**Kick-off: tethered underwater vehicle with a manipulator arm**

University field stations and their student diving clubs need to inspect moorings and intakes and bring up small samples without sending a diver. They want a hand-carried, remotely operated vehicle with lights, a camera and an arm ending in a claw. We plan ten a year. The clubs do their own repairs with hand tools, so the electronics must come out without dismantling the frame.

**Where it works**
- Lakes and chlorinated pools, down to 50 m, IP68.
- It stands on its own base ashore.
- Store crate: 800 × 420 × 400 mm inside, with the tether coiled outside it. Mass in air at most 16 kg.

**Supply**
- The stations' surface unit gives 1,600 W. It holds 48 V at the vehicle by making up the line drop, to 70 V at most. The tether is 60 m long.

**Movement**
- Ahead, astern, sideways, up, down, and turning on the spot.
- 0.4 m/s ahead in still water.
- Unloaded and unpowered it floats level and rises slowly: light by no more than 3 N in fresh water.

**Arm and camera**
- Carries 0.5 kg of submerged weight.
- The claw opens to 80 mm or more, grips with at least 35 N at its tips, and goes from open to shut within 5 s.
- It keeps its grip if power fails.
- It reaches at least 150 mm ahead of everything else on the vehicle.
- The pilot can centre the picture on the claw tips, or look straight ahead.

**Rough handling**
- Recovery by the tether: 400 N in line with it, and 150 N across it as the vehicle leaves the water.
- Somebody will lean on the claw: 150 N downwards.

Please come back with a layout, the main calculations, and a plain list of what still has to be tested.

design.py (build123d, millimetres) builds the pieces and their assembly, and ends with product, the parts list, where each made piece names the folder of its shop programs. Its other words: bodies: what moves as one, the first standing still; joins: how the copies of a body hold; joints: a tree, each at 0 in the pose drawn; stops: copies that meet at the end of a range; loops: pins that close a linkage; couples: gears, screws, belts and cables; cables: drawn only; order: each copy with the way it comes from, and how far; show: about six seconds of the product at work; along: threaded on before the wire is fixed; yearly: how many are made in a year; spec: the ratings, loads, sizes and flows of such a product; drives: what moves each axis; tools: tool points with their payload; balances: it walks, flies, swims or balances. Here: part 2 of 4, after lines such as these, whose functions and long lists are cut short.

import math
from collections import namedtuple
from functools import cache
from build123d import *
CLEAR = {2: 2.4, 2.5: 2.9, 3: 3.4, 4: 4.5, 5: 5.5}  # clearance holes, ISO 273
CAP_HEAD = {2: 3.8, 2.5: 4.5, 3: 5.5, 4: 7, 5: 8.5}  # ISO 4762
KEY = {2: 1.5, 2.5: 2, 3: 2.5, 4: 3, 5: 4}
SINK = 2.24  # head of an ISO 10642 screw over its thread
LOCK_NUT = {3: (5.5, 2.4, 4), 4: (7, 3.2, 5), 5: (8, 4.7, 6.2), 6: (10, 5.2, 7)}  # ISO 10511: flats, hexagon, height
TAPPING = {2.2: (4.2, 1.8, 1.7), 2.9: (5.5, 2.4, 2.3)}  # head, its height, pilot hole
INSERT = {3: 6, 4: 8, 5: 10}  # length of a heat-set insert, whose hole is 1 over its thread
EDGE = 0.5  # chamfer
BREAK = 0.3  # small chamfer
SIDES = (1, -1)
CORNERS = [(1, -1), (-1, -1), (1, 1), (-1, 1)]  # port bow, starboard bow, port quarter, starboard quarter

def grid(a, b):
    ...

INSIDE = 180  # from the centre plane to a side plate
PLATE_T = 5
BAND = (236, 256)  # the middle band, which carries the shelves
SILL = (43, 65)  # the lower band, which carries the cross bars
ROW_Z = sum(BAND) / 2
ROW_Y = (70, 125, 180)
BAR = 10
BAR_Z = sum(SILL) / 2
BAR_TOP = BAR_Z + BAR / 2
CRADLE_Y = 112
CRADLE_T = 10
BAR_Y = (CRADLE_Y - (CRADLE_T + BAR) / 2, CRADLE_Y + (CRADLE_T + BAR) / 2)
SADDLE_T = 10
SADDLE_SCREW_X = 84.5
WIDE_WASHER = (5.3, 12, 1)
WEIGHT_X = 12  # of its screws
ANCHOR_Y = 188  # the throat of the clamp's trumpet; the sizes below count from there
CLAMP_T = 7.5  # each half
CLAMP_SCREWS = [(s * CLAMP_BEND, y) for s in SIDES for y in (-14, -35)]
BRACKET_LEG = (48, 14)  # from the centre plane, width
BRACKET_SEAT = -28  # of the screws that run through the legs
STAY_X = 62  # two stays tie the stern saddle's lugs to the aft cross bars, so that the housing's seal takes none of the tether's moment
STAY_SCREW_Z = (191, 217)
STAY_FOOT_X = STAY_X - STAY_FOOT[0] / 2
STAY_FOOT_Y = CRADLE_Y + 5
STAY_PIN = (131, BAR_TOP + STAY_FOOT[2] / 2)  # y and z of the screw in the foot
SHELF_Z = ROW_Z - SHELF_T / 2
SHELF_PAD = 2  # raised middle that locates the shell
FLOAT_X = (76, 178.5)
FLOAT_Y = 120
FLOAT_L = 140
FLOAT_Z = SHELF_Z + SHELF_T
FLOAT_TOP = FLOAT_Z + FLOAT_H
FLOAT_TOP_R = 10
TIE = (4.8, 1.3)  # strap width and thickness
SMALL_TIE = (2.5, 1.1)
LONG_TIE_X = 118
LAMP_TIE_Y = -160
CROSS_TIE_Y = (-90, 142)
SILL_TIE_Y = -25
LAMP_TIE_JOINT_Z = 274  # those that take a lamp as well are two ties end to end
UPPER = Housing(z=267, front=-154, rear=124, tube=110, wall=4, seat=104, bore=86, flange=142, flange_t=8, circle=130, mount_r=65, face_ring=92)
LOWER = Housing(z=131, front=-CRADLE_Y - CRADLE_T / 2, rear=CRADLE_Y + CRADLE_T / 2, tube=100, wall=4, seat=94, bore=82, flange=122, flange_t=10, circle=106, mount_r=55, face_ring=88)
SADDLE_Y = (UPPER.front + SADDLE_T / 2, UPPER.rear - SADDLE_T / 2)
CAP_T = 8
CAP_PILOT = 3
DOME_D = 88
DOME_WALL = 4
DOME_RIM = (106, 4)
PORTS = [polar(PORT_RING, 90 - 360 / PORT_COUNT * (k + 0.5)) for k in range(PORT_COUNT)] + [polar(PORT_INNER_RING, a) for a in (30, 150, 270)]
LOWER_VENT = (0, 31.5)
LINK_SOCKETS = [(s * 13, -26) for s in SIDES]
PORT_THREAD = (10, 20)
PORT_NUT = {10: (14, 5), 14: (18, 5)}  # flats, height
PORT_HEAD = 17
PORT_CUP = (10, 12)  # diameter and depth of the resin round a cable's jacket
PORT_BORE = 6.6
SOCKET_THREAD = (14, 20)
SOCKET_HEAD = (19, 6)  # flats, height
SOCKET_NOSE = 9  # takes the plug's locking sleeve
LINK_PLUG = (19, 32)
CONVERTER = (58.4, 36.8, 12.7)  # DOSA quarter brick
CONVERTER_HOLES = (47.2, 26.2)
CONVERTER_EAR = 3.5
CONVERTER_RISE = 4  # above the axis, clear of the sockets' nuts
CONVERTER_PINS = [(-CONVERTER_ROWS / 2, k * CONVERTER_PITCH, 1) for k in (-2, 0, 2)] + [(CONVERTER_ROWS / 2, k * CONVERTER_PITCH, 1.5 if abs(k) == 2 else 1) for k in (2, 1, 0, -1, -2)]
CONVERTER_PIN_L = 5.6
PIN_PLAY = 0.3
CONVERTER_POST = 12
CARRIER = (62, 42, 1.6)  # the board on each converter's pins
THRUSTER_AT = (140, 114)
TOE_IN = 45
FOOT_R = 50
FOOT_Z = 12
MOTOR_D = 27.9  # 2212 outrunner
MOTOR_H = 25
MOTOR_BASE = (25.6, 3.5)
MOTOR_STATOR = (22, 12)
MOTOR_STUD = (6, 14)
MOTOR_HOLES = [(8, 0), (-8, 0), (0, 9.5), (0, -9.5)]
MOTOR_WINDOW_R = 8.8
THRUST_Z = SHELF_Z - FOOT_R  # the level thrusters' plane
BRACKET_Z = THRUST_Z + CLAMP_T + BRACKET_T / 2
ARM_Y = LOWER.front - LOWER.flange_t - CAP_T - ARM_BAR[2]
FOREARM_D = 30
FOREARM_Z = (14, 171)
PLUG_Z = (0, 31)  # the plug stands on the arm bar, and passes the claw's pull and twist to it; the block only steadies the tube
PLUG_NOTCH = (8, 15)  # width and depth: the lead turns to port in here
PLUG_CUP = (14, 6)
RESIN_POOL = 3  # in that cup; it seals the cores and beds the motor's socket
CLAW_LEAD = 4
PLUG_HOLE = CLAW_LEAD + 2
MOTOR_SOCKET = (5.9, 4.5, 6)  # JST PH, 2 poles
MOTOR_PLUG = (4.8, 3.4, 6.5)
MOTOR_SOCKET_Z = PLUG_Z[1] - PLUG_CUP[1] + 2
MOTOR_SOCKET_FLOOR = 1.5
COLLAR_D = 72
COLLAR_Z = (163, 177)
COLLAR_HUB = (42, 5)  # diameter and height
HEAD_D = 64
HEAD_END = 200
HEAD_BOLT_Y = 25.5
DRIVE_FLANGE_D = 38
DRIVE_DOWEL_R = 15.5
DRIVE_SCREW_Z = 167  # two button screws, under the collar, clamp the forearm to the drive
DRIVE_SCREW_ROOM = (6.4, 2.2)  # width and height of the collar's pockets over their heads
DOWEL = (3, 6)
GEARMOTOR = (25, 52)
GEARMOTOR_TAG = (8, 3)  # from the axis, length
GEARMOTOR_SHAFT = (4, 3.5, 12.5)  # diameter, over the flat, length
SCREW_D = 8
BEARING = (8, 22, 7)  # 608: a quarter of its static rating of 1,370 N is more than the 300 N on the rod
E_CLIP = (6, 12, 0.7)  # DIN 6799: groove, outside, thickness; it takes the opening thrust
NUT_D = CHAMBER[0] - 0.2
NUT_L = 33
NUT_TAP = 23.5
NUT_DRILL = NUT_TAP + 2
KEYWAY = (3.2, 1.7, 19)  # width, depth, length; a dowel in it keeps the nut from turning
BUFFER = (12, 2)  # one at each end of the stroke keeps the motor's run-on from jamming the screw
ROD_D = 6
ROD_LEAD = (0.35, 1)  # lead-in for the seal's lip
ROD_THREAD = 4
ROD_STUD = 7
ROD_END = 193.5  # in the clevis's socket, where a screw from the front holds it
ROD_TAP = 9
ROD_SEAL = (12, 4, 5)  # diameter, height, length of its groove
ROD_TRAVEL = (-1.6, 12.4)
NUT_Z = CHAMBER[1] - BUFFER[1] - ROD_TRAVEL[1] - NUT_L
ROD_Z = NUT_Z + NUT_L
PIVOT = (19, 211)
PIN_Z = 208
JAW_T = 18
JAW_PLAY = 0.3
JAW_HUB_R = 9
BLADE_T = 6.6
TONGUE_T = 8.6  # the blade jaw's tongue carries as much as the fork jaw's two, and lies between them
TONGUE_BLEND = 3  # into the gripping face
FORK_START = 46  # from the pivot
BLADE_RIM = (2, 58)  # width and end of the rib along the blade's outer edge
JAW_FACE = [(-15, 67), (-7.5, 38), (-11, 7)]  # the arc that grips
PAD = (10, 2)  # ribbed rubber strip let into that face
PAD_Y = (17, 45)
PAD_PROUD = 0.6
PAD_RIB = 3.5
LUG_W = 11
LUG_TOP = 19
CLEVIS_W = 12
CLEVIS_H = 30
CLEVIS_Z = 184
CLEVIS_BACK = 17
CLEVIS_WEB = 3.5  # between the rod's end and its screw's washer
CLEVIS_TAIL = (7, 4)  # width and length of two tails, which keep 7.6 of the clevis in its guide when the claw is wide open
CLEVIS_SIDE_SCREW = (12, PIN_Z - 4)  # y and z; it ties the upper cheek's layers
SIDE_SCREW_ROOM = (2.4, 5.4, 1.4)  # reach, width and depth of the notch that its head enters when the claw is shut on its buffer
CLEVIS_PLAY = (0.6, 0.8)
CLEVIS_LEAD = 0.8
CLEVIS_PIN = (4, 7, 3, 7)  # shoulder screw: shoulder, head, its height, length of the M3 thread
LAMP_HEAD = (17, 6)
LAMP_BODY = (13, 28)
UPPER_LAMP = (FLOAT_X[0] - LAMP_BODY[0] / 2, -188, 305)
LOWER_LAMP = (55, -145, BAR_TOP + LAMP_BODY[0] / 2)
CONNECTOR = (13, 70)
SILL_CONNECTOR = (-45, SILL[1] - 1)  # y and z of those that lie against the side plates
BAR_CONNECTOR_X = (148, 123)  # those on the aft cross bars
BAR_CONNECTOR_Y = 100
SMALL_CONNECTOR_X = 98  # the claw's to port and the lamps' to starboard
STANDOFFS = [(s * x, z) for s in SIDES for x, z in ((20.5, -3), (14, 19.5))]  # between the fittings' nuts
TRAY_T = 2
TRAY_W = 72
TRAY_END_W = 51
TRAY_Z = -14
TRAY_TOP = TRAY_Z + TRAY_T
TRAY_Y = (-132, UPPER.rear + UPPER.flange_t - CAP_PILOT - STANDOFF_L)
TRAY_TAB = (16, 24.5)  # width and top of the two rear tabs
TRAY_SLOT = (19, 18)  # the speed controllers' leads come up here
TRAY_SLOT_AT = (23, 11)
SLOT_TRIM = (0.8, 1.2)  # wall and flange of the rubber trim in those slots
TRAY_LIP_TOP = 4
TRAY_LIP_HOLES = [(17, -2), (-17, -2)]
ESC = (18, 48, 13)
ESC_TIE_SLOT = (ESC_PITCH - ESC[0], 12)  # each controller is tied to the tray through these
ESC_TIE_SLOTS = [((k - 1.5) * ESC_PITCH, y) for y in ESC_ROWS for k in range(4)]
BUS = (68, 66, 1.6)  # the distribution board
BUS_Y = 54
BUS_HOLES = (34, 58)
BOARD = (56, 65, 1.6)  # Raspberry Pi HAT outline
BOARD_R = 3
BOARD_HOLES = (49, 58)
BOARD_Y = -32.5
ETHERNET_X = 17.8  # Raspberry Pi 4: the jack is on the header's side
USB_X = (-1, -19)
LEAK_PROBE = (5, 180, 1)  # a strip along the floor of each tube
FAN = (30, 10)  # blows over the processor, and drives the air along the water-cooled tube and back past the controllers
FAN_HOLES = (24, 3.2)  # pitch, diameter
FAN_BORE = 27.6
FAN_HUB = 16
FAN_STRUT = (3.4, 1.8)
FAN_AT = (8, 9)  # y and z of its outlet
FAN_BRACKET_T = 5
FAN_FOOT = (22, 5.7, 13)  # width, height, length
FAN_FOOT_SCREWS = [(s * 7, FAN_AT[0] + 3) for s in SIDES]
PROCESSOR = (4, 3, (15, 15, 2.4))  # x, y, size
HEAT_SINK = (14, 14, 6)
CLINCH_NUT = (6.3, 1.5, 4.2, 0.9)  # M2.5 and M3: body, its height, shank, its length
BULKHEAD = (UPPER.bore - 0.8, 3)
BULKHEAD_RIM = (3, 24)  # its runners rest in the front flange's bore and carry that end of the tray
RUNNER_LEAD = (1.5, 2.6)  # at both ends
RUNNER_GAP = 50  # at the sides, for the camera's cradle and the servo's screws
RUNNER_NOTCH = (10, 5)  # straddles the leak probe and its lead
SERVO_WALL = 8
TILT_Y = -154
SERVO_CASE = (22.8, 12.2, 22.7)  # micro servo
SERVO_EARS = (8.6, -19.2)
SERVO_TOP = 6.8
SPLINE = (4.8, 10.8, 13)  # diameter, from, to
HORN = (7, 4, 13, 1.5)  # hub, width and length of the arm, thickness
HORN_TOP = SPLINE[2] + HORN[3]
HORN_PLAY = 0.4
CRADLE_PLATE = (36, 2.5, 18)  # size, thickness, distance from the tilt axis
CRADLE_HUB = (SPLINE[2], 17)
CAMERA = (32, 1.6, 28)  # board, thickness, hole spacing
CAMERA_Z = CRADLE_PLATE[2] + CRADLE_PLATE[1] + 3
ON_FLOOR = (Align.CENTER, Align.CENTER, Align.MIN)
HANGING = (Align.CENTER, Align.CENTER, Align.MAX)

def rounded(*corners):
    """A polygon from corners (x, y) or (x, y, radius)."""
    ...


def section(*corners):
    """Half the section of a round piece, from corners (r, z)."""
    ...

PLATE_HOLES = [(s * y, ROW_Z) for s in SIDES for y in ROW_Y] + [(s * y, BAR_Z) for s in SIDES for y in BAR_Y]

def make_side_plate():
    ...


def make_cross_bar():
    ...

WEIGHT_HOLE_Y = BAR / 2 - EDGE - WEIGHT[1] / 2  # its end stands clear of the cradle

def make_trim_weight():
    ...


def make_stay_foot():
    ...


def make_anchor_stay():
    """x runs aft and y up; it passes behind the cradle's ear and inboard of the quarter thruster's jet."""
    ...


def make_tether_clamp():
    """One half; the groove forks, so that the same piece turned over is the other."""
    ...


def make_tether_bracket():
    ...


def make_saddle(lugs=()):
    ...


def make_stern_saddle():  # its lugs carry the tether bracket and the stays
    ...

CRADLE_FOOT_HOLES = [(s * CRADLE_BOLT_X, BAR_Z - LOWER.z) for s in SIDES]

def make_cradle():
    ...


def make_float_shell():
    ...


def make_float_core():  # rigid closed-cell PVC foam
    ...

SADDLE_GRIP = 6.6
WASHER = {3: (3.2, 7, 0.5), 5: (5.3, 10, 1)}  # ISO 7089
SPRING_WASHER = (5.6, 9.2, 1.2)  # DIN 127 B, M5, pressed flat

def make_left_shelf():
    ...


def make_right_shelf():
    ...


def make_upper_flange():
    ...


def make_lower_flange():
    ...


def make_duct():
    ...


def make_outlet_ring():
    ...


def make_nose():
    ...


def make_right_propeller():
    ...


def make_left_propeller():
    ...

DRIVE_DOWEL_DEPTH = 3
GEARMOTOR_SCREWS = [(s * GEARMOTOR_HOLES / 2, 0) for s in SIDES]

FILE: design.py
def make_drive_nut():
    with BuildPart() as nut:
        with Locations((0, 0, NUT_Z)):
            Cylinder(NUT_D / 2, NUT_L, align=ON_FLOOR)
        chamfer(nut.edges().filter_by(GeomType.CIRCLE), EDGE)
        with Locations((0, 0, NUT_Z)):
            Cylinder(SCREW_D / 2, NUT_TAP, align=ON_FLOOR, mode=Mode.SUBTRACT)
            Cylinder((SCREW_D - 1.2) / 2, NUT_DRILL, align=ON_FLOOR, mode=Mode.SUBTRACT)
            Hole(ROD_THREAD / 2)
        width, depth, length = KEYWAY
        with BuildSketch(Plane.XZ.offset(-NUT_D / 2)):
            with Locations((0, ROD_Z)):
                SlotOverall(2 * length, width, rotation=90)
        extrude(amount=depth, mode=Mode.SUBTRACT)
    return nut.part


ROD_RELIEF = (3, 1.5)


def make_push_rod():
    z0, z1, r, neck, gap = ROD_Z, ROD_END, ROD_D / 2, ROD_RELIEF[0] / 2, ROD_RELIEF[1]
    stud, back = ROD_THREAD / 2, z0 - ROD_STUD
    with BuildPart() as rod:
        revolve(section((0, back), (stud - EDGE, back), (stud, back + EDGE), (stud, z0 - gap), (neck, z0 - gap), (neck, z0), (r, z0), (r, z1 - ROD_LEAD[1]), (r - ROD_LEAD[0], z1), (0, z1)), Axis.Z)
        with Locations((0, 0, z1)):
            Hole(3 / 2, ROD_TAP)
    return rod.part


HEAD_BOLTS = [(0, s * HEAD_BOLT_Y) for s in SIDES]
HEAD_BOLT_SEAT = COLLAR_Z[0] - COLLAR_HUB[1]


def make_collar():
    (z0, z1), rim, bore, recess = COLLAR_Z, COLLAR_D / 2, FOREARM_D / 2 + 0.1, DRIVE_FLANGE_D / 2 + 0.15
    hub, (width, height) = COLLAR_HUB[0] / 2, DRIVE_SCREW_ROOM
    with BuildPart() as collar:
        revolve(section((bore, HEAD_BOLT_SEAT), (hub, HEAD_BOLT_SEAT), (hub + 2, z0), (rim - 4, z0, 2), (rim, z0 + 4, 2), (rim, z1 - 1), (rim - 1, z1),
                        (recess, z1), (recess, FOREARM_Z[1]), (bore, FOREARM_Z[1])), Axis.Z)
        with Locations((0, 0, DRIVE_SCREW_Z - width / 2)):
            Box(FOREARM_D + 2 * height, width, z1 - z0, align=ON_FLOOR, mode=Mode.SUBTRACT)
        with Locations(*[(x, y, z0) for x, y in HEAD_BOLTS]):
            Cylinder(5, COLLAR_HUB[1], align=HANGING)
            Hole(CLEAR[4] / 2)
    return collar.part


JAW_GAP = JAW_T + 2 * JAW_PLAY
CLEVIS_TAIL_Y = [s * (CLEVIS_H - CLEVIS_TAIL[0]) / 2 for s in SIDES]


def make_claw_head():
    z0, (x, z), wide, high = COLLAR_Z[1], PIVOT, CLEVIS_W + CLEVIS_PLAY[0], CLEVIS_H + CLEVIS_PLAY[1]
    with BuildPart() as head:
        with Locations((0, 0, z0)):
            Cylinder(HEAD_D / 2, HEAD_END - z0, align=ON_FLOOR)
        fillet(head.edges().group_by(Axis.Z)[-1], 2)
        with BuildSketch(Plane.XZ):
            with Locations(*[(s * x, (z + HEAD_END - 6) / 2) for s in SIDES]):
                SlotCenterToCenter(z - HEAD_END + 6, LUG_W, rotation=90)
        extrude(amount=LUG_TOP, both=True)
        with Locations((0, 0, HEAD_END)):
            Box(HEAD_D, JAW_GAP, HEAD_D, align=ON_FLOOR, mode=Mode.SUBTRACT)
        with Locations(*[(s * HEAD_D / 2, 0, HEAD_END) for s in SIDES]):
            Box(14, JAW_GAP, 20, mode=Mode.SUBTRACT)  # notches behind the jaws' heels
        with Locations((0, 0, CLEVIS_Z - BUFFER[1] + ROD_TRAVEL[0])):
            Box(wide, high, HEAD_D, align=ON_FLOOR, mode=Mode.SUBTRACT)  # guides the clevis
        with Locations(*[(0, y, z0) for y in CLEVIS_TAIL_Y]):
            Box(wide, CLEVIS_TAIL[0] + CLEVIS_PLAY[1], HEAD_D, align=ON_FLOOR, mode=Mode.SUBTRACT)  # and its tails
        chamfer([e for e in head.edges() if abs(e.center().Z - HEAD_END) < 0.01 and abs(e.center().X) < wide / 2 + 1 and abs(e.center().Y) < high / 2 + 1], EDGE)
        with Locations((wide / 2, CLEVIS_SIDE_SCREW[0], HEAD_END)):
            Box(*SIDE_SCREW_ROOM, align=(Align.MIN, Align.CENTER, Align.MAX), mode=Mode.SUBTRACT)
        with Locations((0, 0, z0)):
            Hole(ROD_D / 2 + 0.4)
            with Locations(*HEAD_BOLTS):
                Hole(CLEAR[4] / 2)
        with Locations(*[Plane((s * x, 0, z), z_dir=(0, 1, 0)) for s in SIDES]):
            Cylinder(4.2 / 2, 2 * LUG_TOP, mode=Mode.SUBTRACT)
        with Locations((DRIVE_DOWEL_R, 0, z0)):
            Cylinder(DOWEL[0] / 2 + 0.15, DOWEL[1] - DRIVE_DOWEL_DEPTH + 1, align=ON_FLOOR, mode=Mode.SUBTRACT)
    return head.part


def make_clevis():
    r, floor, back = CLEVIS_W / 2, CLEVIS_Z + CLEVIS_BACK, CLEVIS_Z - CLEVIS_TAIL[1]
    with BuildPart() as clevis:
        with BuildSketch(Plane.XY.offset(back)):
            RectangleRounded(CLEVIS_W, CLEVIS_H, 2)
        extrude(amount=PIN_Z + r - back)
        chamfer(clevis.edges().group_by(Axis.Z)[0], CLEVIS_LEAD)
        extrude(Plane.XZ * rounded((-r, back), (r, back), (r, PIN_Z + r, r - 0.5), (-r, PIN_Z + r, r - 0.5)), CLEVIS_H, both=True, mode=Mode.INTERSECT)
        extrude(Plane.XZ * rounded((-r, floor - 3), (-2, floor), (2, floor), (r, floor - 3), (r, PIN_Z + r), (-r, PIN_Z + r)), JAW_GAP / 2, both=True, mode=Mode.SUBTRACT)
        with Locations(Plane((0, 0, PIN_Z), z_dir=(0, 1, 0))):
            Hole(CLEVIS_PIN[0] / 2 + 0.1)
        with Locations(Plane((r, *CLEVIS_SIDE_SCREW), z_dir=(1, 0, 0))):
            Hole(TAPPING[2.2][2] / 2)
        with Locations((0, 0, CLEVIS_Z)):
            Box(CLEVIS_W, CLEVIS_H - 2 * CLEVIS_TAIL[0], CLEVIS_TAIL[1], align=HANGING, mode=Mode.SUBTRACT)
            Cylinder(ROD_D / 2 + 0.1, ROD_END - CLEVIS_Z, align=ON_FLOOR, mode=Mode.SUBTRACT)
            Hole(CLEAR[3] / 2)
        with Locations((0, 0, ROD_END + CLEVIS_WEB)):
            Cylinder(WASHER[3][1] / 2 + 0.25, CLEVIS_BACK, align=ON_FLOOR, mode=Mode.SUBTRACT)
    return clevis.part


SLOT_ANGLE = 180 + math.degrees(math.atan2(PIVOT[1] - PIN_Z, PIVOT[0]))
SLOT_R = (PIVOT[0] - 0.4, PIVOT[0] + 2.8)
TONGUE_END = SLOT_R[1] + 6


def jaw_plan():
    """The pivot is the origin, x points outboard and y to the tip."""
    with BuildSketch() as plan:
        with BuildLine():
            ThreePointArc((11, -2), (8.5, 39), (-13, 69))
            Line((-13, 69), JAW_FACE[0])
            ThreePointArc(*JAW_FACE)
            Polyline(JAW_FACE[2], (-JAW_HUB_R, -3), (-4, -JAW_HUB_R), (6, -JAW_HUB_R), (11, -2))
        make_face()
        fillet(plan.vertices().sort_by(Axis.Y)[-2:], 1)
        fillet([v for v in plan.vertices() if v.Y < 0], 4)
    return plan.sketch


def pad_plan(ribbed=False):
    arc, (y0, y1) = Edge.make_three_point_arc(*JAW_FACE), PAD_Y
    centre, r = arc.arc_center, arc.radius - PAD_PROUD
    with BuildSketch() as pad:
        with Locations(centre):
            Circle(r + PAD[1])
            Circle(r, mode=Mode.SUBTRACT)
        with Locations((0, (y0 + y1) / 2)):
            Rectangle(HEAD_D, y1 - y0, mode=Mode.INTERSECT)
        if ribbed:
            grooves = [y0 + k * PAD_RIB - centre.Y for k in range(1, round((y1 - y0) / PAD_RIB))]
            with Locations(*[centre + (math.sqrt(r * r - y * y), y) for y in grooves]):
                Circle(PAD_PROUD, mode=Mode.SUBTRACT)
    return pad.sketch


def make_jaw_pad():
    with BuildPart() as pad:
        extrude(pad_plan(ribbed=True), PAD[0] / 2, both=True)
    return pad.part


def jaw_tongue():
    with BuildSketch() as tongue:
        add(jaw_plan())
        Circle(PAD_Y[0], mode=Mode.INTERSECT)  # the jaw's root, behind the pad
        with Locations(Location((0, 0), SLOT_ANGLE)):
            add(rounded((0, -11), (TONGUE_END, -7, 5), (TONGUE_END, 4.2, 3.8), (0, 6)))
            with Locations((sum(SLOT_R) / 2, 0)):
                SlotCenterToCenter(SLOT_R[1] - SLOT_R[0], CLEVIS_PIN[0] + JAW_PLAY, mode=Mode.SUBTRACT)
        fillet(tongue.vertices().sort_by_distance((*JAW_FACE[2], 0))[0], TONGUE_BLEND)
    return tongue.sketch


def make_blade_jaw():
    with BuildPart() as jaw:
        extrude(jaw_plan(), JAW_T / 2, both=True)
        extrude(pad_plan(), PAD[0] / 2 + 0.1, both=True, mode=Mode.SUBTRACT)
        for s in SIDES:
            with Locations((0, FORK_START, s * (JAW_T + BLADE_T) / 2)):
                Box(HEAD_D, HEAD_D, JAW_T, align=(Align.CENTER, Align.MIN, Align.CENTER), mode=Mode.SUBTRACT)
        extrude(Plane.XY.offset(-JAW_T / 2) * rounded((-6, 12, 3), (9.5, 12, 3), (9, 28, 30), (4.5, 42, 3), (-5, 42, 3), (-4.5, 28, 30)), 4, mode=Mode.SUBTRACT)  # pocket
        with BuildSketch() as rib:
            add(jaw_plan())
            add(Pos(-BLADE_RIM[0], 0) * jaw_plan(), mode=Mode.SUBTRACT)
            with Locations((0, (FORK_START + BLADE_RIM[1]) / 2)):
                Rectangle(HEAD_D, BLADE_RIM[1] - FORK_START, mode=Mode.INTERSECT)
        extrude(rib.sketch, JAW_T / 2, dir=(0, 0, -1))
        extrude(jaw_tongue(), TONGUE_T / 2, both=True)
        Hole(4.3 / 2)
    return jaw.part


def make_fork_jaw():
    gap, between = BLADE_T + 2 * JAW_PLAY, TONGUE_T + 2 * JAW_PLAY
    with BuildPart() as jaw:
        extrude(jaw_plan(), JAW_T / 2, both=True)
        extrude(pad_plan(), PAD[0] / 2 + 0.1, both=True, mode=Mode.SUBTRACT)
        with Locations((0, FORK_START, 0)):
            Box(HEAD_D, HEAD_D, gap, align=(Align.CENTER, Align.MIN, Align.CENTER), mode=Mode.SUBTRACT)
        for s in SIDES:
            extrude(Plane.XY.offset(s * between / 2) * jaw_tongue(), s * (JAW_T - between) / 2)
        Hole(4.3 / 2)
    return jaw.part


# ================================================================ electronics carriers; the origin lies on the upper housing's axis
TRAY_END = 8  # length of the narrow ends
TRAY_NECK = 16  # and of their tapers
TRAY_NOTCH = (TRAY_END_W - 2 * TRAY_TAB[0], 12)
BUS_SCREWS = [(x, BUS_Y + y) for x, y in grid(*BUS_HOLES)]
BOARD_SCREWS = [(x, BOARD_Y + y) for x, y in grid(*BOARD_HOLES)]
FAN_SCREWS = grid(FAN_HOLES[0], FAN_HOLES[0])


def make_tray():
    (y0, y1), t, wide, narrow = TRAY_Y, TRAY_T, TRAY_W / 2, TRAY_END_W / 2
    with BuildPart() as tray:
        extrude(Plane.YZ * rounded((y0, TRAY_LIP_TOP), (y0, TRAY_Z, 2 * t), (y1, TRAY_Z, 2 * t), (y1, TRAY_TAB[1]), (y1 - t, TRAY_TAB[1]),
                                   (y1 - t, TRAY_TOP, t), (y0 + t, TRAY_TOP, t), (y0 + t, TRAY_LIP_TOP)), wide, both=True)
        for s in SIDES:
            extrude(rounded((s * narrow, y0), (s * narrow, y0 + TRAY_END), (s * wide, y0 + TRAY_END + TRAY_NECK), (s * wide, y0)), wide, both=True, mode=Mode.SUBTRACT)
            extrude(rounded((s * narrow, y1), (s * narrow, y1 - TRAY_END), (s * wide, y1 - TRAY_END - TRAY_NECK), (s * wide, y1)), wide, both=True, mode=Mode.SUBTRACT)
        with BuildSketch():
            with Locations((0, y1)):
                RectangleRounded(TRAY_NOTCH[0], 2 * TRAY_NOTCH[1], 3)
        extrude(amount=wide, both=True, mode=Mode.SUBTRACT)
        with Locations(*[Plane((x, y1, z), z_dir=(0, 1, 0)) for x, z in STANDOFFS], *[Plane((x, y0, z), z_dir=(0, -1, 0)) for x, z in TRAY_LIP_HOLES]):
            Hole(CLEAR[3] / 2, t)
        with BuildSketch():
            with Locations(*[(s * TRAY_SLOT_AT[0], TRAY_SLOT_AT[1]) for s in SIDES]):
                RectangleRounded(*TRAY_SLOT, 3)
            with Locations(*ESC_TIE_SLOTS):
                SlotOverall(*ESC_TIE_SLOT[::-1], rotation=90)
            with Locations(*FAN_FOOT_SCREWS):
                Circle(CLEAR[2] / 2)
        extrude(amount=wide, both=True, mode=Mode.SUBTRACT)
        with Locations(*[(x, y, TRAY_TOP) for x, y in BUS_SCREWS + BOARD_SCREWS]):
            Hole(CLINCH_NUT[2] / 2, t)
    return tray.part


def make_fan_bracket():
    """The fan's outlet lies on z = 0; z runs aft and y is up."""
    size, (width, height, length), sole = FAN[0], FAN_FOOT, TRAY_TOP - FAN_AT[1]
    with BuildPart() as bracket:
        with BuildSketch():
            RectangleRounded(size, size, 3)
        extrude(amount=-FAN_BRACKET_T)
        with Locations((0, sole, -FAN_BRACKET_T)):
            Box(width, height, length, align=(Align.CENTER, Align.MIN, Align.MIN))
            Box(width, -sole, FAN_BRACKET_T, align=(Align.CENTER, Align.MIN, Align.MIN))
        Hole(FAN_BORE / 2)
        with Locations(*FAN_SCREWS):
            Hole(TAPPING[2.9][2] / 2)
        with Locations(*[Plane((x, sole, y - FAN_AT[0]), z_dir=(0, -1, 0)) for x, y in FAN_FOOT_SCREWS]):
            Hole(TAPPING[2.2][2] / 2, height)
    return bracket.part


def make_camera_mount():
    """z runs forward from the tray's lip, y is up."""
    r, t, (wall, rim) = BULKHEAD[0] / 2, BULKHEAD[1], BULKHEAD_RIM
    axis, width, (drop, lead) = TRAY_Y[0] - TILT_Y, SERVO_CASE[1], RUNNER_LEAD
    with BuildPart() as mount:
        revolve(section((0, 0), (r - drop, 0), (r, lead), (r, rim - lead), (r - drop, rim), (r - wall, rim), (r - wall, t), (0, t)), Axis.Z)
        with Locations((0, 0, t)):
            Box(2 * r, RUNNER_GAP, rim, align=ON_FLOOR, mode=Mode.SUBTRACT)
        with Locations((0, -r)):
            Box(RUNNER_NOTCH[0], 2 * RUNNER_NOTCH[1], rim, align=ON_FLOOR, mode=Mode.SUBTRACT)
        with BuildSketch():
            with Locations((0, 26), (0, -28)):
                SlotOverall(34, 10)  # ways for the camera's and the servo's leads
        extrude(amount=t, mode=Mode.SUBTRACT)
        with Locations(*[(x, y, t) for x, y in TRAY_LIP_HOLES]):
            Cylinder(4, 5, align=ON_FLOOR)
        with Locations(*TRAY_LIP_HOLES):
            Hole(TAPPING[2.9][2] / 2)
        with BuildSketch(Plane.YZ):
            add(rounded((SERVO_EARS[1] - 3, 0), (SERVO_EARS[0] + 3, 0), (SERVO_EARS[0] + 3, axis + 4, 2), (SERVO_EARS[1] - 3, axis + 4, 2)))
            with Locations((sum(SERVO_EARS) / 2, axis)):
                Rectangle(SERVO_CASE[0] + 0.5, width + 0.5, mode=Mode.SUBTRACT)
            with Locations(*[(y, axis) for y in SERVO_EARS]):
                Circle(TAPPING[2.2][2] / 2, mode=Mode.SUBTRACT)
        extrude(amount=-SERVO_WALL)
    return mount.part


def horn_plan(play=0):
    hub, width, length, _ = HORN
    with BuildSketch() as horn:
        Circle((hub + play) / 2)
        with Locations((-length / 2, 0)):
            SlotCenterToCenter(length, width + play)
    return horn.sketch


def make_camera_cradle():
    """The tilt axis is x, z runs forward and y is up."""
    size, t, z = CRADLE_PLATE
    with BuildPart() as cradle:
        with BuildSketch(Plane.XY.offset(z)):
            RectangleRounded(size, size, 3)
            RectangleRounded(18, 20, 3, mode=Mode.SUBTRACT)
        extrude(amount=t)
        with Locations(*[(x, y, z) for x, y in grid(CAMERA[2], CAMERA[2])]):
            Cylinder(2.6, CAMERA_Z - z, align=ON_FLOOR)
        extrude(Plane.YZ.offset(CRADLE_HUB[0]) * rounded((-5.5, -5.5, 4.5), (5.5, -5.5, 4.5), (10, z), (-10, z)), CRADLE_HUB[1] - CRADLE_HUB[0])
        with Locations(*grid(CAMERA[2], CAMERA[2])):
            Hole(TAPPING[2.2][2] / 2)
        with Locations(Plane((CRADLE_HUB[0], 0, 0), z_dir=(-1, 0, 0))):
            Hole(CLEAR[2] / 2)
        extrude(Plane((CRADLE_HUB[0], 0, 0), x_dir=(0, 0, -1), z_dir=(1, 0, 0)) * horn_plan(HORN_PLAY), HORN[3], mode=Mode.SUBTRACT)
    return cradle.part


def make_board(size, holes, d, pins=()):
    with BuildPart() as board:
        with BuildSketch():
            RectangleRounded(*size[:2], BOARD_R)
            with GridLocations(*holes, 2, 2):
                Circle(d / 2, mode=Mode.SUBTRACT)
            for x, y, pin in pins:
                with Locations((x, y)):
                    Circle((pin + PIN_PLAY) / 2, mode=Mode.SUBTRACT)
        extrude(amount=size[2])
    return board.part


def make_control_board():
    return make_board(BOARD, BOARD_HOLES, 2.7)


def make_distribution_board():
    return make_board(BUS, BUS_HOLES, 3.2)


def make_converter_board():
    return make_board(CARRIER, CONVERTER_HOLES, 3.2, CONVERTER_PINS)


# ================================================================ bought parts
def shank(d, length, tip):
    return [(0, -length), (d / 2 - tip, -length), (d / 2, tip - length)]


@cache
def make_screw(head, d, length):
    """head: "cap" ISO 4762, "button" ISO 7380, "sunk" ISO 10642, "set" ISO 4026."""
    r, start = d / 2, shank(d, length, 0.12 * d)
    top, key = {"cap": (d, KEY[d]), "button": (0.55 * d, 0.62 * d), "sunk": (0, 0.62 * d), "set": (0, d / 2)}[head]
    with BuildPart() as screw:
        with BuildSketch(Plane.XZ):
            with BuildLine():
                if head == "cap":
                    Polyline(*start, (r, 0), (CAP_HEAD[d] / 2, 0), (CAP_HEAD[d] / 2, 0.9 * d), (CAP_HEAD[d] / 2 - 0.1 * d, d), (0, d), close=True)
                elif head == "button":
                    Polyline((0.42 * d, top), (0, top), *start, (r, 0), (0.95 * d, 0), (0.95 * d, 0.08 * d))
                    RadiusArc((0.95 * d, 0.08 * d), (0.42 * d, top), -1.1 * d)
                elif head == "sunk":
                    Polyline(*start, (r, r - SINK * r), (SINK * r, 0), (0, 0), close=True)
                else:
                    Polyline(*start, (r, 0), (0, 0), close=True)
            make_face()
        revolve(axis=Axis.Z)
        with BuildSketch(Plane.XY.offset(top)):
            RegularPolygon(key / 2, 6, major_radius=False)
        extrude(amount=-(0.55 if head == "cap" else 0.38) * d, mode=Mode.SUBTRACT)
    return screw.part


@cache
def make_tapping_screw(d, length):
    head, height, _ = TAPPING[d]
    with BuildPart() as screw:
        revolve(section((0, -length), (0.1 * d, -length), (d / 2, 0.8 * d - length), (d / 2, 0), (head / 2, 0), (head / 2, 0.55 * height), (0.33 * head, height), (0, height)), Axis.Z)
        with Locations((0, 0, height)):
            Box(0.5 * head, 0.12 * head, height, mode=Mode.SUBTRACT)
            Box(0.12 * head, 0.5 * head, height, mode=Mode.SUBTRACT)
    return screw.part


@cache
def make_lock_nut(d):
    flats, hexagon, height = LOCK_NUT[d]
    with BuildPart() as nut:
        with BuildSketch():
            RegularPolygon(flats / 2, 6, major_radius=False)
        extrude(amount=hexagon)
        with Locations((0, 0, hexagon)):
            Cone(0.47 * flats, 0.4 * flats, height - hexagon, align=ON_FLOOR)
        Hole(d / 2)
    return nut.part


@cache
def make_sleeve(bore, outside, length):
    with BuildPart() as sleeve:
        Cylinder(outside / 2, length, align=HANGING)
        Hole(bore / 2)
    return sleeve.part


@cache
def make_washer(size):
    bore, outside, t = size
    with BuildPart() as washer:
        Cylinder(outside / 2, t, align=ON_FLOOR)
        Hole(bore / 2)
    return washer.part


@cache
def make_spring_washer():
    bore, outside, t = SPRING_WASHER
    with BuildPart() as washer:
        Cylinder(outside / 2, t, align=ON_FLOOR)
        Hole(bore / 2)
        with Locations(Location((outside / 2, 0, t / 2), (30, 0, 0))):
            Box(outside / 2, 0.3, 4 * t, mode=Mode.SUBTRACT)  # the slanting split
    return washer.part


@cache
def make_clinch_nut(d):
    body, height, stem, length = CLINCH_NUT
    with BuildPart() as nut:
        Cylinder(body / 2, height, align=ON_FLOOR)
        Cylinder(stem / 2, length, align=HANGING)
        Hole(d / 2)
    return nut.part


def make_e_clip():
    groove, outside, t = E_CLIP
    with BuildPart() as clip:
        with BuildSketch():
            Circle(outside / 2)
            Circle(groove / 2, mode=Mode.SUBTRACT)
            Rectangle(outside, 5.2, align=(Align.MIN, Align.CENTER), mode=Mode.SUBTRACT)
        extrude(amount=t)
    return clip.part


def make_shoulder_screw():
    """The shoulder's end lies on z = 0."""
    d, head, height, threaded = CLEVIS_PIN
    top = CLEVIS_H + height
    with BuildPart() as screw:
        revolve(section(*shank(3, threaded, BREAK), (1.5, -1.5), (1.1, -1.5), (1.1, 0), (d / 2, 0), (d / 2, CLEVIS_H), (head / 2, CLEVIS_H), (head / 2, top - BREAK), (head / 2 - BREAK, top), (0, top)), Axis.Z)
        with BuildSketch(Plane.XY.offset(top)):
            RegularPolygon(1, 6, major_radius=False)
        extrude(amount=-1.5, mode=Mode.SUBTRACT)
    return screw.part


def make_insert(d, length=None):
    return make_sleeve(d, d + 1, length or INSERT[d])


@cache
def make_o_ring(bore, cord):
    with BuildPart() as ring:
        Torus((bore + cord) / 2, cord / 2)
    return ring.part


@cache
def make_dowel():
    with BuildPart() as pin:
        Cylinder(DOWEL[0] / 2, DOWEL[1], align=ON_FLOOR)
        chamfer(pin.edges().filter_by(GeomType.CIRCLE), 0.3)
    return pin.part


@cache
def make_standoff(d, length, flats, stud):
    with BuildPart() as standoff:
        with BuildSketch():
            RegularPolygon(flats / 2, 6, major_radius=False)
        extrude(amount=length)
        Cylinder(d / 2, stud, align=HANGING)
        with Locations((0, 0, length)):
            Hole(d / 2, min(6.5, length - 1))
    return standoff.part


def make_bearing_ring(which):
    bore, outside, width = BEARING
    inner, outer = {"inner": (bore, bore + 4.1), "outer": (bore + 4.2, outside)}[which]
    with BuildPart() as ring:
        Cylinder(outer / 2, width, align=ON_FLOOR)
        Hole(inner / 2)
        if which == "outer":
            with Locations((0, 0, 0), (0, 0, width)):
                Cylinder(outside / 2 - 1.3, 0.6, mode=Mode.SUBTRACT)  # the shields stand back
    return ring.part


def make_rod_seal():
    r, outer, h = ROD_D / 2, ROD_SEAL[0] / 2, ROD_SEAL[1]
    middle = (r + outer) / 2
    with BuildPart() as seal:
        revolve(section((r + 0.2, 0), (outer - 0.2, 0), (outer + 0.2, 0.82 * h), (outer - 0.4, h), (middle + 0.6, h), (middle, 0.55 * h), (middle - 0.6, h), (r + 0.4, h), (r - 0.2, 0.82 * h)), Axis.Z)
    return seal.part


def make_potting():
    lead, hole, cup, floor = CLAW_LEAD / 2, PLUG_HOLE / 2, PLUG_CUP[0] / 2, PLUG_Z[1] - PLUG_CUP[1]
    with BuildPart() as resin:
        revolve(section((lead, PLUG_NOTCH[1]), (hole, PLUG_NOTCH[1]), (hole, floor), (cup, floor), (cup, floor + RESIN_POOL), (lead, floor + RESIN_POOL)), Axis.Z)
        with Locations((0, 0, MOTOR_SOCKET_Z)):
            Box(*MOTOR_SOCKET, align=ON_FLOOR, mode=Mode.SUBTRACT)
    return resin.part


def make_motor_socket():
    with BuildPart() as socket:
        Box(*MOTOR_SOCKET, align=ON_FLOOR)
        with Locations((0, 0, MOTOR_SOCKET_FLOOR)):
            Box(*MOTOR_PLUG, align=ON_FLOOR, mode=Mode.SUBTRACT)
    return socket.part


def make_motor_plug():
    with BuildPart() as plug:
        Box(*MOTOR_PLUG, align=ON_FLOOR)
    return plug.part


def make_dome():
    with BuildPart() as dome:
        Sphere(DOME_D / 2)
        split(bisect_by=Plane.XY)
        Cylinder(DOME_RIM[0] / 2, DOME_RIM[1], align=ON_FLOOR)
        Sphere(DOME_D / 2 - DOME_WALL, mode=Mode.SUBTRACT)
    return dome.part


@cache
def make_port_fitting(kind):
    """A potted cable penetrator, the depth sensor or a vent plug, each M10 with its own face seal."""
    height = PORT_HEAD if kind == "penetrator" else 10
    d, depth = {"penetrator": PORT_CUP, "sensor": (3.2, 1.5), "vent": (5, 1.5)}[kind]
    with BuildPart() as fitting:
        Cylinder(PORT_THREAD[0] / 2, PORT_THREAD[1], align=HANGING)
        Cylinder(8.2, 1.5, align=ON_FLOOR)
        with BuildSketch():
            RegularPolygon(PORT_NUT[10][0] / 2, 6, major_radius=False)
        extrude(amount=6)
        Cylinder(6.5, height, align=ON_FLOOR)
        chamfer(fitting.edges().group_by(Axis.Z)[-1], 0.8)
        with Locations((0, 0, height)):
            Hole(d / 2, depth)
            if kind == "penetrator":
                Hole(PORT_BORE / 2)  # the cores are potted in here
    return fitting.part


@cache
def make_port_nut(d):
    flats, height = PORT_NUT[d]
    with BuildPart() as nut:
        with BuildSketch():
            RegularPolygon(flats / 2, 6, major_radius=False)
        extrude(amount=height)
        Hole(d / 2)
    return nut.part


@cache
def make_link_socket():
    (d, length), (flats, height) = SOCKET_THREAD, SOCKET_HEAD
    with BuildPart() as socket:
        Cylinder(d / 2, length, align=HANGING)
        with BuildSketch():
            RegularPolygon(flats / 2, 6, major_radius=False)
        extrude(amount=height)
        Cylinder(d / 2, height + SOCKET_NOSE, align=ON_FLOOR)
    return socket.part


@cache
def make_link_plug():  # its locking sleeve, which turns by itself, is drawn in one with it
    r, length, nose = LINK_PLUG[0] / 2, LINK_PLUG[1], SOCKET_THREAD[0] / 2
    with BuildPart() as plug:
        revolve(section((0, SOCKET_NOSE), (nose, SOCKET_NOSE), (nose, 0), (r - EDGE, 0), (r, EDGE), (r, 15), (r - 1.5, 16.5), (r - 1.5, 24), (5, length), (0, length)), Axis.Z)
    return plug.part

@cache
def make_leak_probe():
    width, length, t = LEAK_PROBE
    r = LOWER.tube / 2 - LOWER.wall
    with BuildPart() as strip:
        with BuildSketch(Plane.XZ):
            with Locations((0, r)):
                Circle(r)
            Rectangle(width, 2 * t, mode=Mode.INTERSECT)
        extrude(amount=length / 2, both=True)
    return strip.part


def make_motor_base():
    d, t = MOTOR_BASE
    with BuildPart() as base:
        with BuildSketch():
            Circle(d / 2)
            with PolarLocations(d / 2, 4, 45):
                Circle(4.3, mode=Mode.SUBTRACT)
            with Locations(*MOTOR_HOLES):
                Circle(3 / 2, mode=Mode.SUBTRACT)
        extrude(amount=t)
        Cylinder(4.4, MOTOR_H - 3, align=ON_FLOOR)  # bearing tube
        Hole(2.3)
    return base.part


def make_motor_windings():
    d, stack = MOTOR_STATOR
    with BuildPart() as stator:
        with Locations((0, 0, 13)):
            Cylinder(d / 2, stack)
            Cylinder(d / 2 - 1, stack + 6)
            Cylinder(4.4, MOTOR_H, mode=Mode.SUBTRACT)
            with PolarLocations(0.42 * d, 12):
                Box(0.3 * d, 0.9, MOTOR_H, mode=Mode.SUBTRACT)
    return stator.part


def make_motor_bell():
    with BuildPart() as bell:
        revolve(section((0, 0.5), (2.2, 0.5), (2.2, MOTOR_H - 2.5), (MOTOR_STATOR[0] / 2 + 0.25, MOTOR_H - 2.5), (MOTOR_STATOR[0] / 2 + 0.25, MOTOR_BASE[1] + 0.5), (MOTOR_D / 2, MOTOR_BASE[1] + 0.5),
                        (MOTOR_D / 2, MOTOR_H - 1), (6, MOTOR_H - 1), (6, MOTOR_H), (MOTOR_STUD[0] / 2, MOTOR_H), (MOTOR_STUD[0] / 2, MOTOR_H + MOTOR_STUD[1] - 0.6),
                        (MOTOR_STUD[0] / 2 - 0.6, MOTOR_H + MOTOR_STUD[1]), (0, MOTOR_H + MOTOR_STUD[1])), Axis.Z)
        with BuildSketch(Plane.XY.offset(MOTOR_H - 2.5)):
            with PolarLocations(MOTOR_WINDOW_R, 6, 30):
                RectangleRounded(4.4, 4.4, 0.9)
        extrude(amount=2.5, mode=Mode.SUBTRACT)
    return bell.part


def make_gearmotor():
    d, length = GEARMOTOR
    with BuildPart() as motor:
        Cylinder(d / 2, 21, align=HANGING)
        Cylinder(d / 2 - 0.3, length, align=HANGING)
        Cylinder(3.5, 2.5, align=ON_FLOOR)
        with Locations(*[(s * GEARMOTOR_TAG[0], 0, -length) for s in SIDES]):
            Box(0.5, 2.5, GEARMOTOR_TAG[1], align=HANGING)  # terminals
        with Locations(*GEARMOTOR_SCREWS):
            Hole(3 / 2, 4)
        with Locations((0, 0, 2.5)):
            Hole(GEARMOTOR_SHAFT[0] / 2 + 0.03, 8.5)
    return motor.part


def make_gearmotor_shaft():
    d, flat, length = GEARMOTOR_SHAFT
    with BuildPart() as shaft:
        with Locations((0, 0, -5.9)):
            Cylinder(d / 2, length + 5.9, align=ON_FLOOR)
        with Locations((0, flat - d / 2, 4)):
            Box(d, d, length, align=(Align.CENTER, Align.MIN, Align.MIN), mode=Mode.SUBTRACT)
    return shaft.part


def make_servo_case():
    """The output turns about z; the ears lie on z = 0 and the case's long end points to -y."""
    length, width, height = SERVO_CASE
    middle = sum(SERVO_EARS) / 2
    with BuildPart() as case:
        with Locations((0, middle, SERVO_TOP)):
            Box(width, length, height, align=HANGING)
        with BuildSketch():
            with Locations((0, middle)):
                RectangleRounded(width, 32.3, 1)
            with Locations(*[(0, y) for y in SERVO_EARS]):
                Circle(1.2, mode=Mode.SUBTRACT)
        extrude(amount=2.5)
        Cylinder(5.8, SPLINE[1], align=ON_FLOOR)
        with Locations((0, -6.6)):
            Cylinder(2.8, SPLINE[1], align=ON_FLOOR)
        with Locations((0, 0, SPLINE[1])):
            Hole(SPLINE[0] / 2 + 0.05, 4)
    return case.part


def make_servo_output():
    with BuildPart() as output:
        with Locations((0, 0, SPLINE[2])):
            Cylinder(SPLINE[0] / 2, SPLINE[2] - SPLINE[1] + 3.9, align=HANGING)
        extrude(Plane.XY.offset(SPLINE[2]) * horn_plan(), HORN[3])
        with Locations((0, 0, HORN_TOP)):
            Hole(2 / 2, 5)
    return output.part


def make_camera():
    size, t, holes = CAMERA
    with BuildPart() as camera:
        with BuildSketch():
            RectangleRounded(size, size, 1.5)
            with GridLocations(holes, holes, 2, 2):
                Circle(1.2, mode=Mode.SUBTRACT)
        extrude(amount=t)
        Box(16, 16, t + 5, align=ON_FLOOR)
        Cylinder(7, t + 16, align=ON_FLOOR)  # M12 lens
        with Locations((0, 0, t + 16)):
            Hole(4.5, 0.8)
        Box(10, 5, 4, align=HANGING)  # plug
    return camera.part


def make_computer():
    """Raspberry Pi 4; the origin lies between its four holes."""
    width, length, t = BOARD
    with BuildPart() as computer:
        with BuildSketch():
            with Locations((0, -10)):
                RectangleRounded(width, length + 20, 3)
            with GridLocations(*BOARD_HOLES, 2, 2):
                Circle(2.7 / 2, mode=Mode.SUBTRACT)
        extrude(amount=t)
        for x, y, size in ((ETHERNET_X, -44, (16, 21, 13.5)), *[(x, -46, (14, 17, 16)) for x in USB_X], (BOARD_HOLES[0] / 2, 0, (5, 51, 2.5)), PROCESSOR, (4, -13, (14, 10, 1)), (-25, 21, (7, 9, 3.2))):
            with Locations((x, y, t)):
                Box(*size, align=ON_FLOOR)  # Ethernet, two USB stacks, header, processor, memory, USB-C
    return computer.part


def make_heat_sink():
    with BuildPart() as sink:
        Box(*HEAT_SINK, align=ON_FLOOR)
        with Locations((0, 0, 1.2)), GridLocations(2.2, 0, 6, 1):
            Box(1.4, *HEAT_SINK[1:], align=ON_FLOOR, mode=Mode.SUBTRACT)
    return sink.part


def make_fan_frame():
    """The outlet lies on z = 0."""
    (size, depth), (width, t) = FAN, FAN_STRUT
    with BuildPart() as frame:
        with BuildSketch():
            RectangleRounded(size, size, 2.5)
            Circle(FAN_BORE / 2, mode=Mode.SUBTRACT)
            with Locations(*FAN_SCREWS):
                Circle(FAN_HOLES[1] / 2, mode=Mode.SUBTRACT)
        extrude(amount=depth)
        Cylinder(FAN_HUB / 2, t, align=ON_FLOOR)
        with PolarLocations((FAN_BORE + FAN_HUB) / 4, 3, 90):
            Box((FAN_BORE - FAN_HUB) / 2 + 1, width, t, align=ON_FLOOR)
    return frame.part


def make_fan_rotor():  # its blades are drawn flat
    low, high, tip = FAN_STRUT[1] + 0.4, FAN[1] - 0.5, FAN_BORE / 2 - 1
    with BuildPart() as rotor:
        with Locations((0, 0, (low + high) / 2)):
            Cylinder(FAN_HUB / 2, high - low)
            with PolarLocations(tip, 7):
                Box(tip - FAN_HUB / 2 + 1, 8, 0.7, rotation=(45, 0, 0), align=(Align.MAX, Align.CENTER, Align.CENTER))
    return rotor.part


@cache
def make_module(size):
    """A potted or shrink-wrapped module."""
    with BuildPart() as module:
        Box(*size, align=ON_FLOOR)
        fillet(module.edges().filter_by(Axis.Y), min(size) / 6)
    return module.part


def make_slot_trim():
    wall, flange = SLOT_TRIM
    opening = rounded(*[(x * TRAY_SLOT[0] / 2, y * TRAY_SLOT[1] / 2, 3) for x, y in ((1, 1), (-1, 1), (-1, -1), (1, -1))])
    with BuildPart() as trim:
        extrude(offset(opening, flange), TRAY_T / 2 + wall, both=True)
        extrude(offset(opening, 2 * flange) - opening, TRAY_T / 2, both=True, mode=Mode.SUBTRACT)
        extrude(offset(opening, -wall), TRAY_T, both=True, mode=Mode.SUBTRACT)
    return trim.part


def make_converter():
    with BuildPart() as converter:
        Box(*CONVERTER, align=ON_FLOOR)
        with Locations(*[(x * 1.1, y * 1.2, CONVERTER_EAR) for x, y in grid(*CONVERTER_HOLES)]):
            Box(12, 12, CONVERTER[2], align=ON_FLOOR, mode=Mode.SUBTRACT)
        with Locations(*grid(*CONVERTER_HOLES)):
            Hole(CLEAR[3] / 2)
        for x, y, d in CONVERTER_PINS:
            with Locations((x, y, CONVERTER[2])):
                Cylinder(d / 2, CONVERTER_PIN_L, align=ON_FLOOR)
    return converter.part


def make_lamp():
    with BuildPart() as lamp:
        Cylinder(LAMP_HEAD[0] / 2, LAMP_HEAD[1], align=HANGING)
        chamfer(lamp.edges().group_by(Axis.Z)[-1], 1)
        Cylinder(LAMP_BODY[0] / 2, LAMP_HEAD[1] + LAMP_BODY[1], align=HANGING)
        Hole(LAMP_HEAD[0] / 2 - 3, 2)
    return lamp.part


def make_lamp_lens():
    with BuildPart() as lens:
        with Locations((0, 0, -2)):
            Cylinder(LAMP_HEAD[0] / 2 - 3, 4, align=ON_FLOOR)
        fillet(lens.edges().group_by(Axis.Z)[-1], 2)
    return lens.part


def make_connector(boot=7):
    d, length = CONNECTOR
    with BuildPart() as connector:
        revolve(section((0, 0), (boot / 2, 0), (d / 2, 6), (d / 2, 30), (d / 2 - 1, 31), (d / 2 - 1, 35), (d / 2, 36), (d / 2, length - 10), (4, length), (0, length)), Axis.Z)
    return connector.part


def make_tie(loop, strap, *heads):
    """A cable tie drawn round the outline loop, with its head on top."""
    width, t = strap
    with BuildPart() as tie:
        extrude(offset(loop, t), width / 2, both=True)
        with Locations(*heads):
            Box(1.65 * width, 1.15 * width, 1.6 * width, align=(Align.CENTER, Align.MIN, Align.CENTER))
        extrude(loop, width, both=True, mode=Mode.SUBTRACT)
    return tie.part


def make_cross_tie(lamp=False):
    """Round a float, out through the window and under the middle band; with lamp, it straps that to the float as well."""
    (x0, x1), outside = FLOAT_X, INSIDE + PLATE_T
    heads = [Location((x1 - 13, FLOAT_TOP))] + ([Location((x1, LAMP_TIE_JOINT_Z), -90)] if lamp else [])
    with BuildSketch() as loop:
        add(rounded((x0, SHELF_Z), (INSIDE, BAND[0]), (outside, BAND[0]), (outside, BAND[1]), (x1, BAND[1] + 8, 6), (x1, FLOAT_TOP, FLOAT_TOP_R), (x0, FLOAT_TOP, FLOAT_TOP_R)))
        if lamp:
            r, z = LAMP_BODY[0] / 2, UPPER_LAMP[2]
            add(rounded((x0, z + 21), (x0 - 2 * r - 1.7, z, r), (x0, z - 21)))
    return make_tie(loop.sketch, TIE, *heads)


def make_long_tie():
    y, top = FLOAT_L / 2, FLOAT_TOP + TIE[1] + 0.05  # it lies over the cross ties
    return make_tie(rounded((-y, SHELF_Z), (y, SHELF_Z), (y, top, FLOAT_TOP_R), (-y, top, FLOAT_TOP_R)), TIE, (y - 18, top))


def make_bar_tie():
    """Slantwise round a cross bar and the lamp or connector that lies on it."""
    half, top = (BAR + SMALL_TIE[0]) / math.sqrt(2), BAR / 2 + LAMP_BODY[0]
    wide = (LAMP_BODY[0] + SMALL_TIE[0]) / math.sqrt(2)
    return make_tie(rounded((-half, -BAR / 2), (half, -BAR / 2), (wide + 0.3, BAR / 2 + 5, 5), (wide, top, 5), (-wide, top, 5), (-wide - 0.3, BAR / 2 + 5, 5)), SMALL_TIE, (0, top))


def make_sill_tie():
    """Round a side plate's lower band and the connector that lies against it."""
    outside, inside, r = INSIDE + PLATE_T, INSIDE - CONNECTOR[0], CONNECTOR[0] / 2
    top = SILL_CONNECTOR[1] + r
    return make_tie(rounded((INSIDE, SILL[0]), (outside, SILL[0]), (outside, top, 4), (inside, top, r), (inside, top - CONNECTOR[0], r)), TIE, (INSIDE - 2, top))


def make_controller_tie():
    """Round a speed controller and, through two slots, the tray."""
    half, top, r = ESC[0] / 2, ESC[2], min(ESC) / 6
    return make_tie(rounded((-half, -TRAY_T), (half, -TRAY_T), (half, top, r), (-half, top, r)), SMALL_TIE, (0, top))


def make_forearm_tie():
    with BuildSketch() as loop:
        Circle(FOREARM_D / 2)
    return make_tie(loop.sketch, SMALL_TIE, (0, FOREARM_D / 2 - 0.2))


# ================================================================ places
X, Y, Z = Vector(1, 0, 0), Vector(0, 1, 0), Vector(0, 0, 1)
FLIP = Rot(0, 180, 0)


def facing(origin, way, up=Z):
    """A place whose z points along way and whose y points up."""
    way = Vector(way)
    up = Y if abs(way.dot(up)) > 0.99 else up
    return Plane(origin, x_dir=up.cross(way), z_dir=way).location


def spot(place, *point):
    return (place * Pos(*point)).position


def heading(place, *way):
    return spot(place, *way) - place.position


def level_thruster(sx, sy):
    tail = Vector(-sx * math.sin(math.radians(TOE_IN)), sy * math.cos(math.radians(TOE_IN)), 0)
    return facing(Vector(sx * THRUSTER_AT[0], sy * THRUSTER_AT[1], THRUST_Z) - tail * FOOT_Z, tail)


THRUSTERS = [level_thruster(*c) for c in CORNERS] + [facing((s * (INSIDE - FOOT_R), 0, ROW_Z + FOOT_Z), -Z, X * s) for s in SIDES]
THRUSTER_NAMES = ["port bow", "starboard bow", "port quarter", "starboard quarter", "port vertical", "starboard vertical"]
DUCTS = ["White duct-1", "White duct-2", "Black duct-1", "White duct-3", "Black duct-2", "Black duct-3"]
OUTLETS = ["White outlet ring-1", "Green outlet ring-1", "Green outlet ring-2", "White outlet ring-2", "Black outlet ring-1", "Red outlet ring-1"]
PROPELLERS = ["Right propeller-1", "Left propeller-1", "Left propeller-2", "Right propeller-2", "Right propeller-3", "Left propeller-3"]
FEET = [t * facing((0, FOOT_R, FOOT_Z), Y) for t in THRUSTERS]
FLOATS = [Location((0, sy * FLOAT_Y, 0), 0 if sx > 0 else 180) for sx, sy in CORNERS]
SHELVES = ["Left shelf-1", "Right shelf-1", "Right shelf-2", "Left shelf-2"]
SADDLE_SEATS = [Pos(sx * SADDLE_SCREW_X, SADDLE_Y[sy > 0], SHELF_Z + SADDLE_GRIP) for sx, sy in CORNERS]
ARM = facing((0, ARM_Y, LOWER.z), -Y)
CLAMP_SEAM = Pos(0, ANCHOR_Y, THRUST_Z)
DECK = Pos(0, 0, UPPER.z)
FAN_PLACE = DECK * facing((0, *FAN_AT), Y)
TILT = facing((0, TILT_Y, UPPER.z), -Y)
SERVO = facing((0, TILT_Y, UPPER.z), X)
LAMPS = [facing((s * x, y, z), -Y) for x, y, z in (UPPER_LAMP, LOWER_LAMP) for s in SIDES]
CONNECTORS = [(s * x, y, z) for x, y, z in [(INSIDE - CONNECTOR[0] / 2, *SILL_CONNECTOR)] + [(x, BAR_CONNECTOR_Y, BAR_TOP + CONNECTOR[0] / 2) for x in BAR_CONNECTOR_X]
              for s in SIDES]  # in the thrusters' order
CLAW_CONNECTOR, LAMP_CONNECTOR = [(s * SMALL_CONNECTOR_X, BAR_CONNECTOR_Y, BAR_TOP + CONNECTOR[0] / 2) for s in SIDES]
LEAK_PROBES = [Pos(0, (h.front + h.rear) / 2, h.z - h.tube / 2 + h.wall) for h in (UPPER, LOWER)]


def ends(housing):
    """The outer faces of the front and the rear flange, with z pointing away from the tube."""
    return [facing((0, housing.front - housing.flange_t, housing.z), -Y), facing((0, housing.rear + housing.flange_t, housing.z), Y)]


def owned(places, owners, piece):
    return [place for place, owner in zip(places, owners) if owner.startswith(piece)]


def spread(places, points, z):
    return [place * Pos(x, y, z) for place in places for x, y in points]


UPPER_ENDS, LOWER_ENDS = ends(UPPER), ends(LOWER)
PORT_PLACES = [facing((x, UPPER.rear + UPPER.flange_t + CAP_T, UPPER.z + z), Y) for x, z in PORTS]
LOWER_VENT_PLACE, *SOCKET_PLACES = [facing((x, LOWER.rear + LOWER.flange_t + CAP_T, LOWER.z + z), Y) for x, z in [LOWER_VENT, *LINK_SOCKETS]]
INSIDE_CAP = Pos(0, 0, -CAP_T - CAP_PILOT) * FLIP
CONVERTERS = [end * Pos(0, CONVERTER_RISE, -CAP_PILOT) * FLIP for end in LOWER_ENDS]
CARRIERS = [place * Pos(0, 0, CONVERTER_EAR + CONVERTER_POST) for place in CONVERTERS]
JAW_PLACES = [ARM * Pos(s * PIVOT[0], 0, PIVOT[1]) * facing((0, 0, 0), Y * -s, Z) for s in SIDES]
ABOVE, BELOW = Rot(-90, 0, 0), Rot(90, 0, 0)  # on the arm: z turned to point up, down

if __name__ == "__main__":
    side_plate, cross_bar, saddle, cradle, stay, stay_foot = make_side_plate(), make_cross_bar(), make_saddle(), make_cradle(), make_anchor_stay(), make_stay_foot()
    left_shelf, right_shelf, shell, core, tether_clamp = make_left_shelf(), make_right_shelf(), make_float_shell(), make_float_core(), make_tether_clamp()
    upper_flange, lower_flange, converter, converter_board, jaw_pad = make_upper_flange(), make_lower_flange(), make_converter(), make_converter_board(), make_jaw_pad()
    duct, outlet, nose, right_propeller, left_propeller = make_duct(), make_outlet_ring(), make_nose(), make_right_propeller(), make_left_propeller()
    motor_base, windings, bell, lamp, lens, connector = make_motor_base(), make_motor_windings(), make_motor_bell(), make_lamp(), make_lamp_lens(), make_connector()
    cross_tie, lamp_strap, long_tie, bar_tie, sill_tie, controller_tie = make_cross_tie(), make_cross_tie(True), make_long_tie(), make_bar_tie(), make_sill_tie(), make_controller_tie()
    assembly = Compound(children=[
        *[facing((x, 0, 0), X) * side_plate for x in (INSIDE, -INSIDE - PLATE_T)],  # Side plate
        *[Pos(0, s * y, BAR_Z) * cross_bar for s in (-1, 1) for y in BAR_Y],  # Cross bar
        *[facing((sx * (INSIDE + PLATE_T), sy * y, ROW_Z), X * sx) * make_washer(WIDE_WASHER) for sx in SIDES for sy in SIDES for y in ROW_Y],  # Frame washer
        *[facing((s * (INSIDE + PLATE_T + (WIDE_WASHER[2] if z == ROW_Z else 0)), y, z), X * s) * make_screw("button", 5, 16) for s in SIDES for y, z in PLATE_HOLES],  # Frame screw
        *[facing((0, y + CRADLE_T / 2, LOWER.z), -Y) * cradle for y in (-CRADLE_Y, CRADLE_Y)],  # Cradle
        *[facing((x, s * (BAR_Y[1] + BAR / 2), BAR_Z), Y * s) * make_screw("cap", 4, 40) for s in (-1, 1) for x, _ in CRADLE_FOOT_HOLES],  # Cradle bolt
        *[facing((x, s * (BAR_Y[0] - BAR / 2), BAR_Z), Y * -s) * make_lock_nut(4) for s in (-1, 1) for x, _ in CRADLE_FOOT_HOLES],  # Cradle nut
        Pos(0, -BAR_Y[0] - WEIGHT_HOLE_Y, BAR_TOP) * make_trim_weight(),  # Trim weight-1
        *[Pos(s * WEIGHT_X, -BAR_Y[0], BAR_TOP - BAR) * FLIP * make_screw("cap", 5, 20) for s in SIDES],  # Weight screw
        *[Pos(s * STAY_FOOT_X, STAY_FOOT_Y, BAR_TOP) * stay_foot for s in SIDES],  # Stay foot
        *[Pos(s * STAY_FOOT_X, y, BAR_TOP - BAR) * FLIP * make_screw("cap", 5, 20) for s in SIDES for y in BAR_Y],  # Stay foot screw, nylon patch
        *[facing((x, 0, 0), X) * stay for x in (STAY_X, -STAY_X - PLATE_T)],  # Anchor stay
        *[facing((s * (STAY_X + PLATE_T), *at), X * s) * make_screw("button", 5, 16) for s in SIDES for at in [*[(SADDLE_Y[1], z) for z in STAY_SCREW_Z], STAY_PIN]],  # Stay screw, nylon patch
        CLAMP_SEAM * Pos(0, 0, CLAMP_T) * make_tether_bracket(),  # Tether bracket-1
        *[facing((s * BRACKET_LEG[0], ANCHOR_Y + BRACKET_SEAT, BRACKET_Z), Y) * make_screw("cap", 5, 45) for s in SIDES],  # Bracket screw
        *[place * tether_clamp for place in (CLAMP_SEAM, CLAMP_SEAM * FLIP)],  # Tether clamp
        *[place * make_screw("button", 5, 25) for place in spread([CLAMP_SEAM * FLIP], CLAMP_SCREWS, CLAMP_T)],  # Clamp screw
        facing((0, SADDLE_Y[0] + SADDLE_T / 2, UPPER.z), -Y) * saddle,  # Saddle-1
        facing((0, SADDLE_Y[1] + SADDLE_T / 2, UPPER.z), -Y) * make_stern_saddle(),  # Stern saddle-1
        *[place * Pos(0, 0, SHELF_Z) * left_shelf for place in owned(FLOATS, SHELVES, "Left")],  # Left shelf
        *[place * Pos(0, 0, SHELF_Z) * right_shelf for place in owned(FLOATS, SHELVES, "Right")],  # Right shelf
        *[facing((sx * INSIDE, sy * y, ROW_Z), X * sx) * make_insert(5) for sx, sy in CORNERS for y in ROW_Y],  # Shelf insert
        *[place * make_washer(WASHER[5]) for place in SADDLE_SEATS],  # Saddle washer
        *[place * Pos(0, 0, WASHER[5][2]) * make_spring_washer() for place in SADDLE_SEATS],  # Spring washer
        *[place * Pos(0, 0, WASHER[5][2] + SPRING_WASHER[2]) * make_screw("cap", 5, 20) for place in SADDLE_SEATS],  # Saddle screw
        *[place * Pos(0, 0, FLOAT_Z + SHELF_PAD) * core for place in FLOATS],  # Float core
        *[place * Pos(0, 0, FLOAT_Z) * shell for place in FLOATS],  # Float shell
        *[facing((0, CROSS_TIE_Y[sy > 0], 0), Y * -sx) * cross_tie for sx, sy in CORNERS],  # Cross tie
        *[facing((0, LAMP_TIE_Y, 0), Y * -s) * lamp_strap for s in SIDES],  # Float and lamp tie
        *[facing((sx * LONG_TIE_X, sy * FLOAT_Y, 0), X * -sy) * long_tie for sx, sy in CORNERS],  # Long tie
        *[place * lamp for place in LAMPS],  # Lamp
        *[place * lens for place in LAMPS],  # Lamp lens
        *[facing((s * x, y, BAR_Z), Vector(s, 1, 0).normalized()) * bar_tie for x, y in [(LOWER_LAMP[0], -BAR_Y[1])] + [(x, BAR_Y[1]) for x in (*BAR_CONNECTOR_X, SMALL_CONNECTOR_X)] for s in SIDES],  # Bar tie
        *[facing(place, Y) * connector for place in CONNECTORS],  # Inline connector
        facing(CLAW_CONNECTOR, Y) * connector,  # Claw connector-1
        facing(LAMP_CONNECTOR, Y) * make_connector(boot=12),  # Lamp connector-1
        *[facing((0, SILL_TIE_Y, 0), Y * -s) * sill_tie for s in SIDES],  # Sill tie
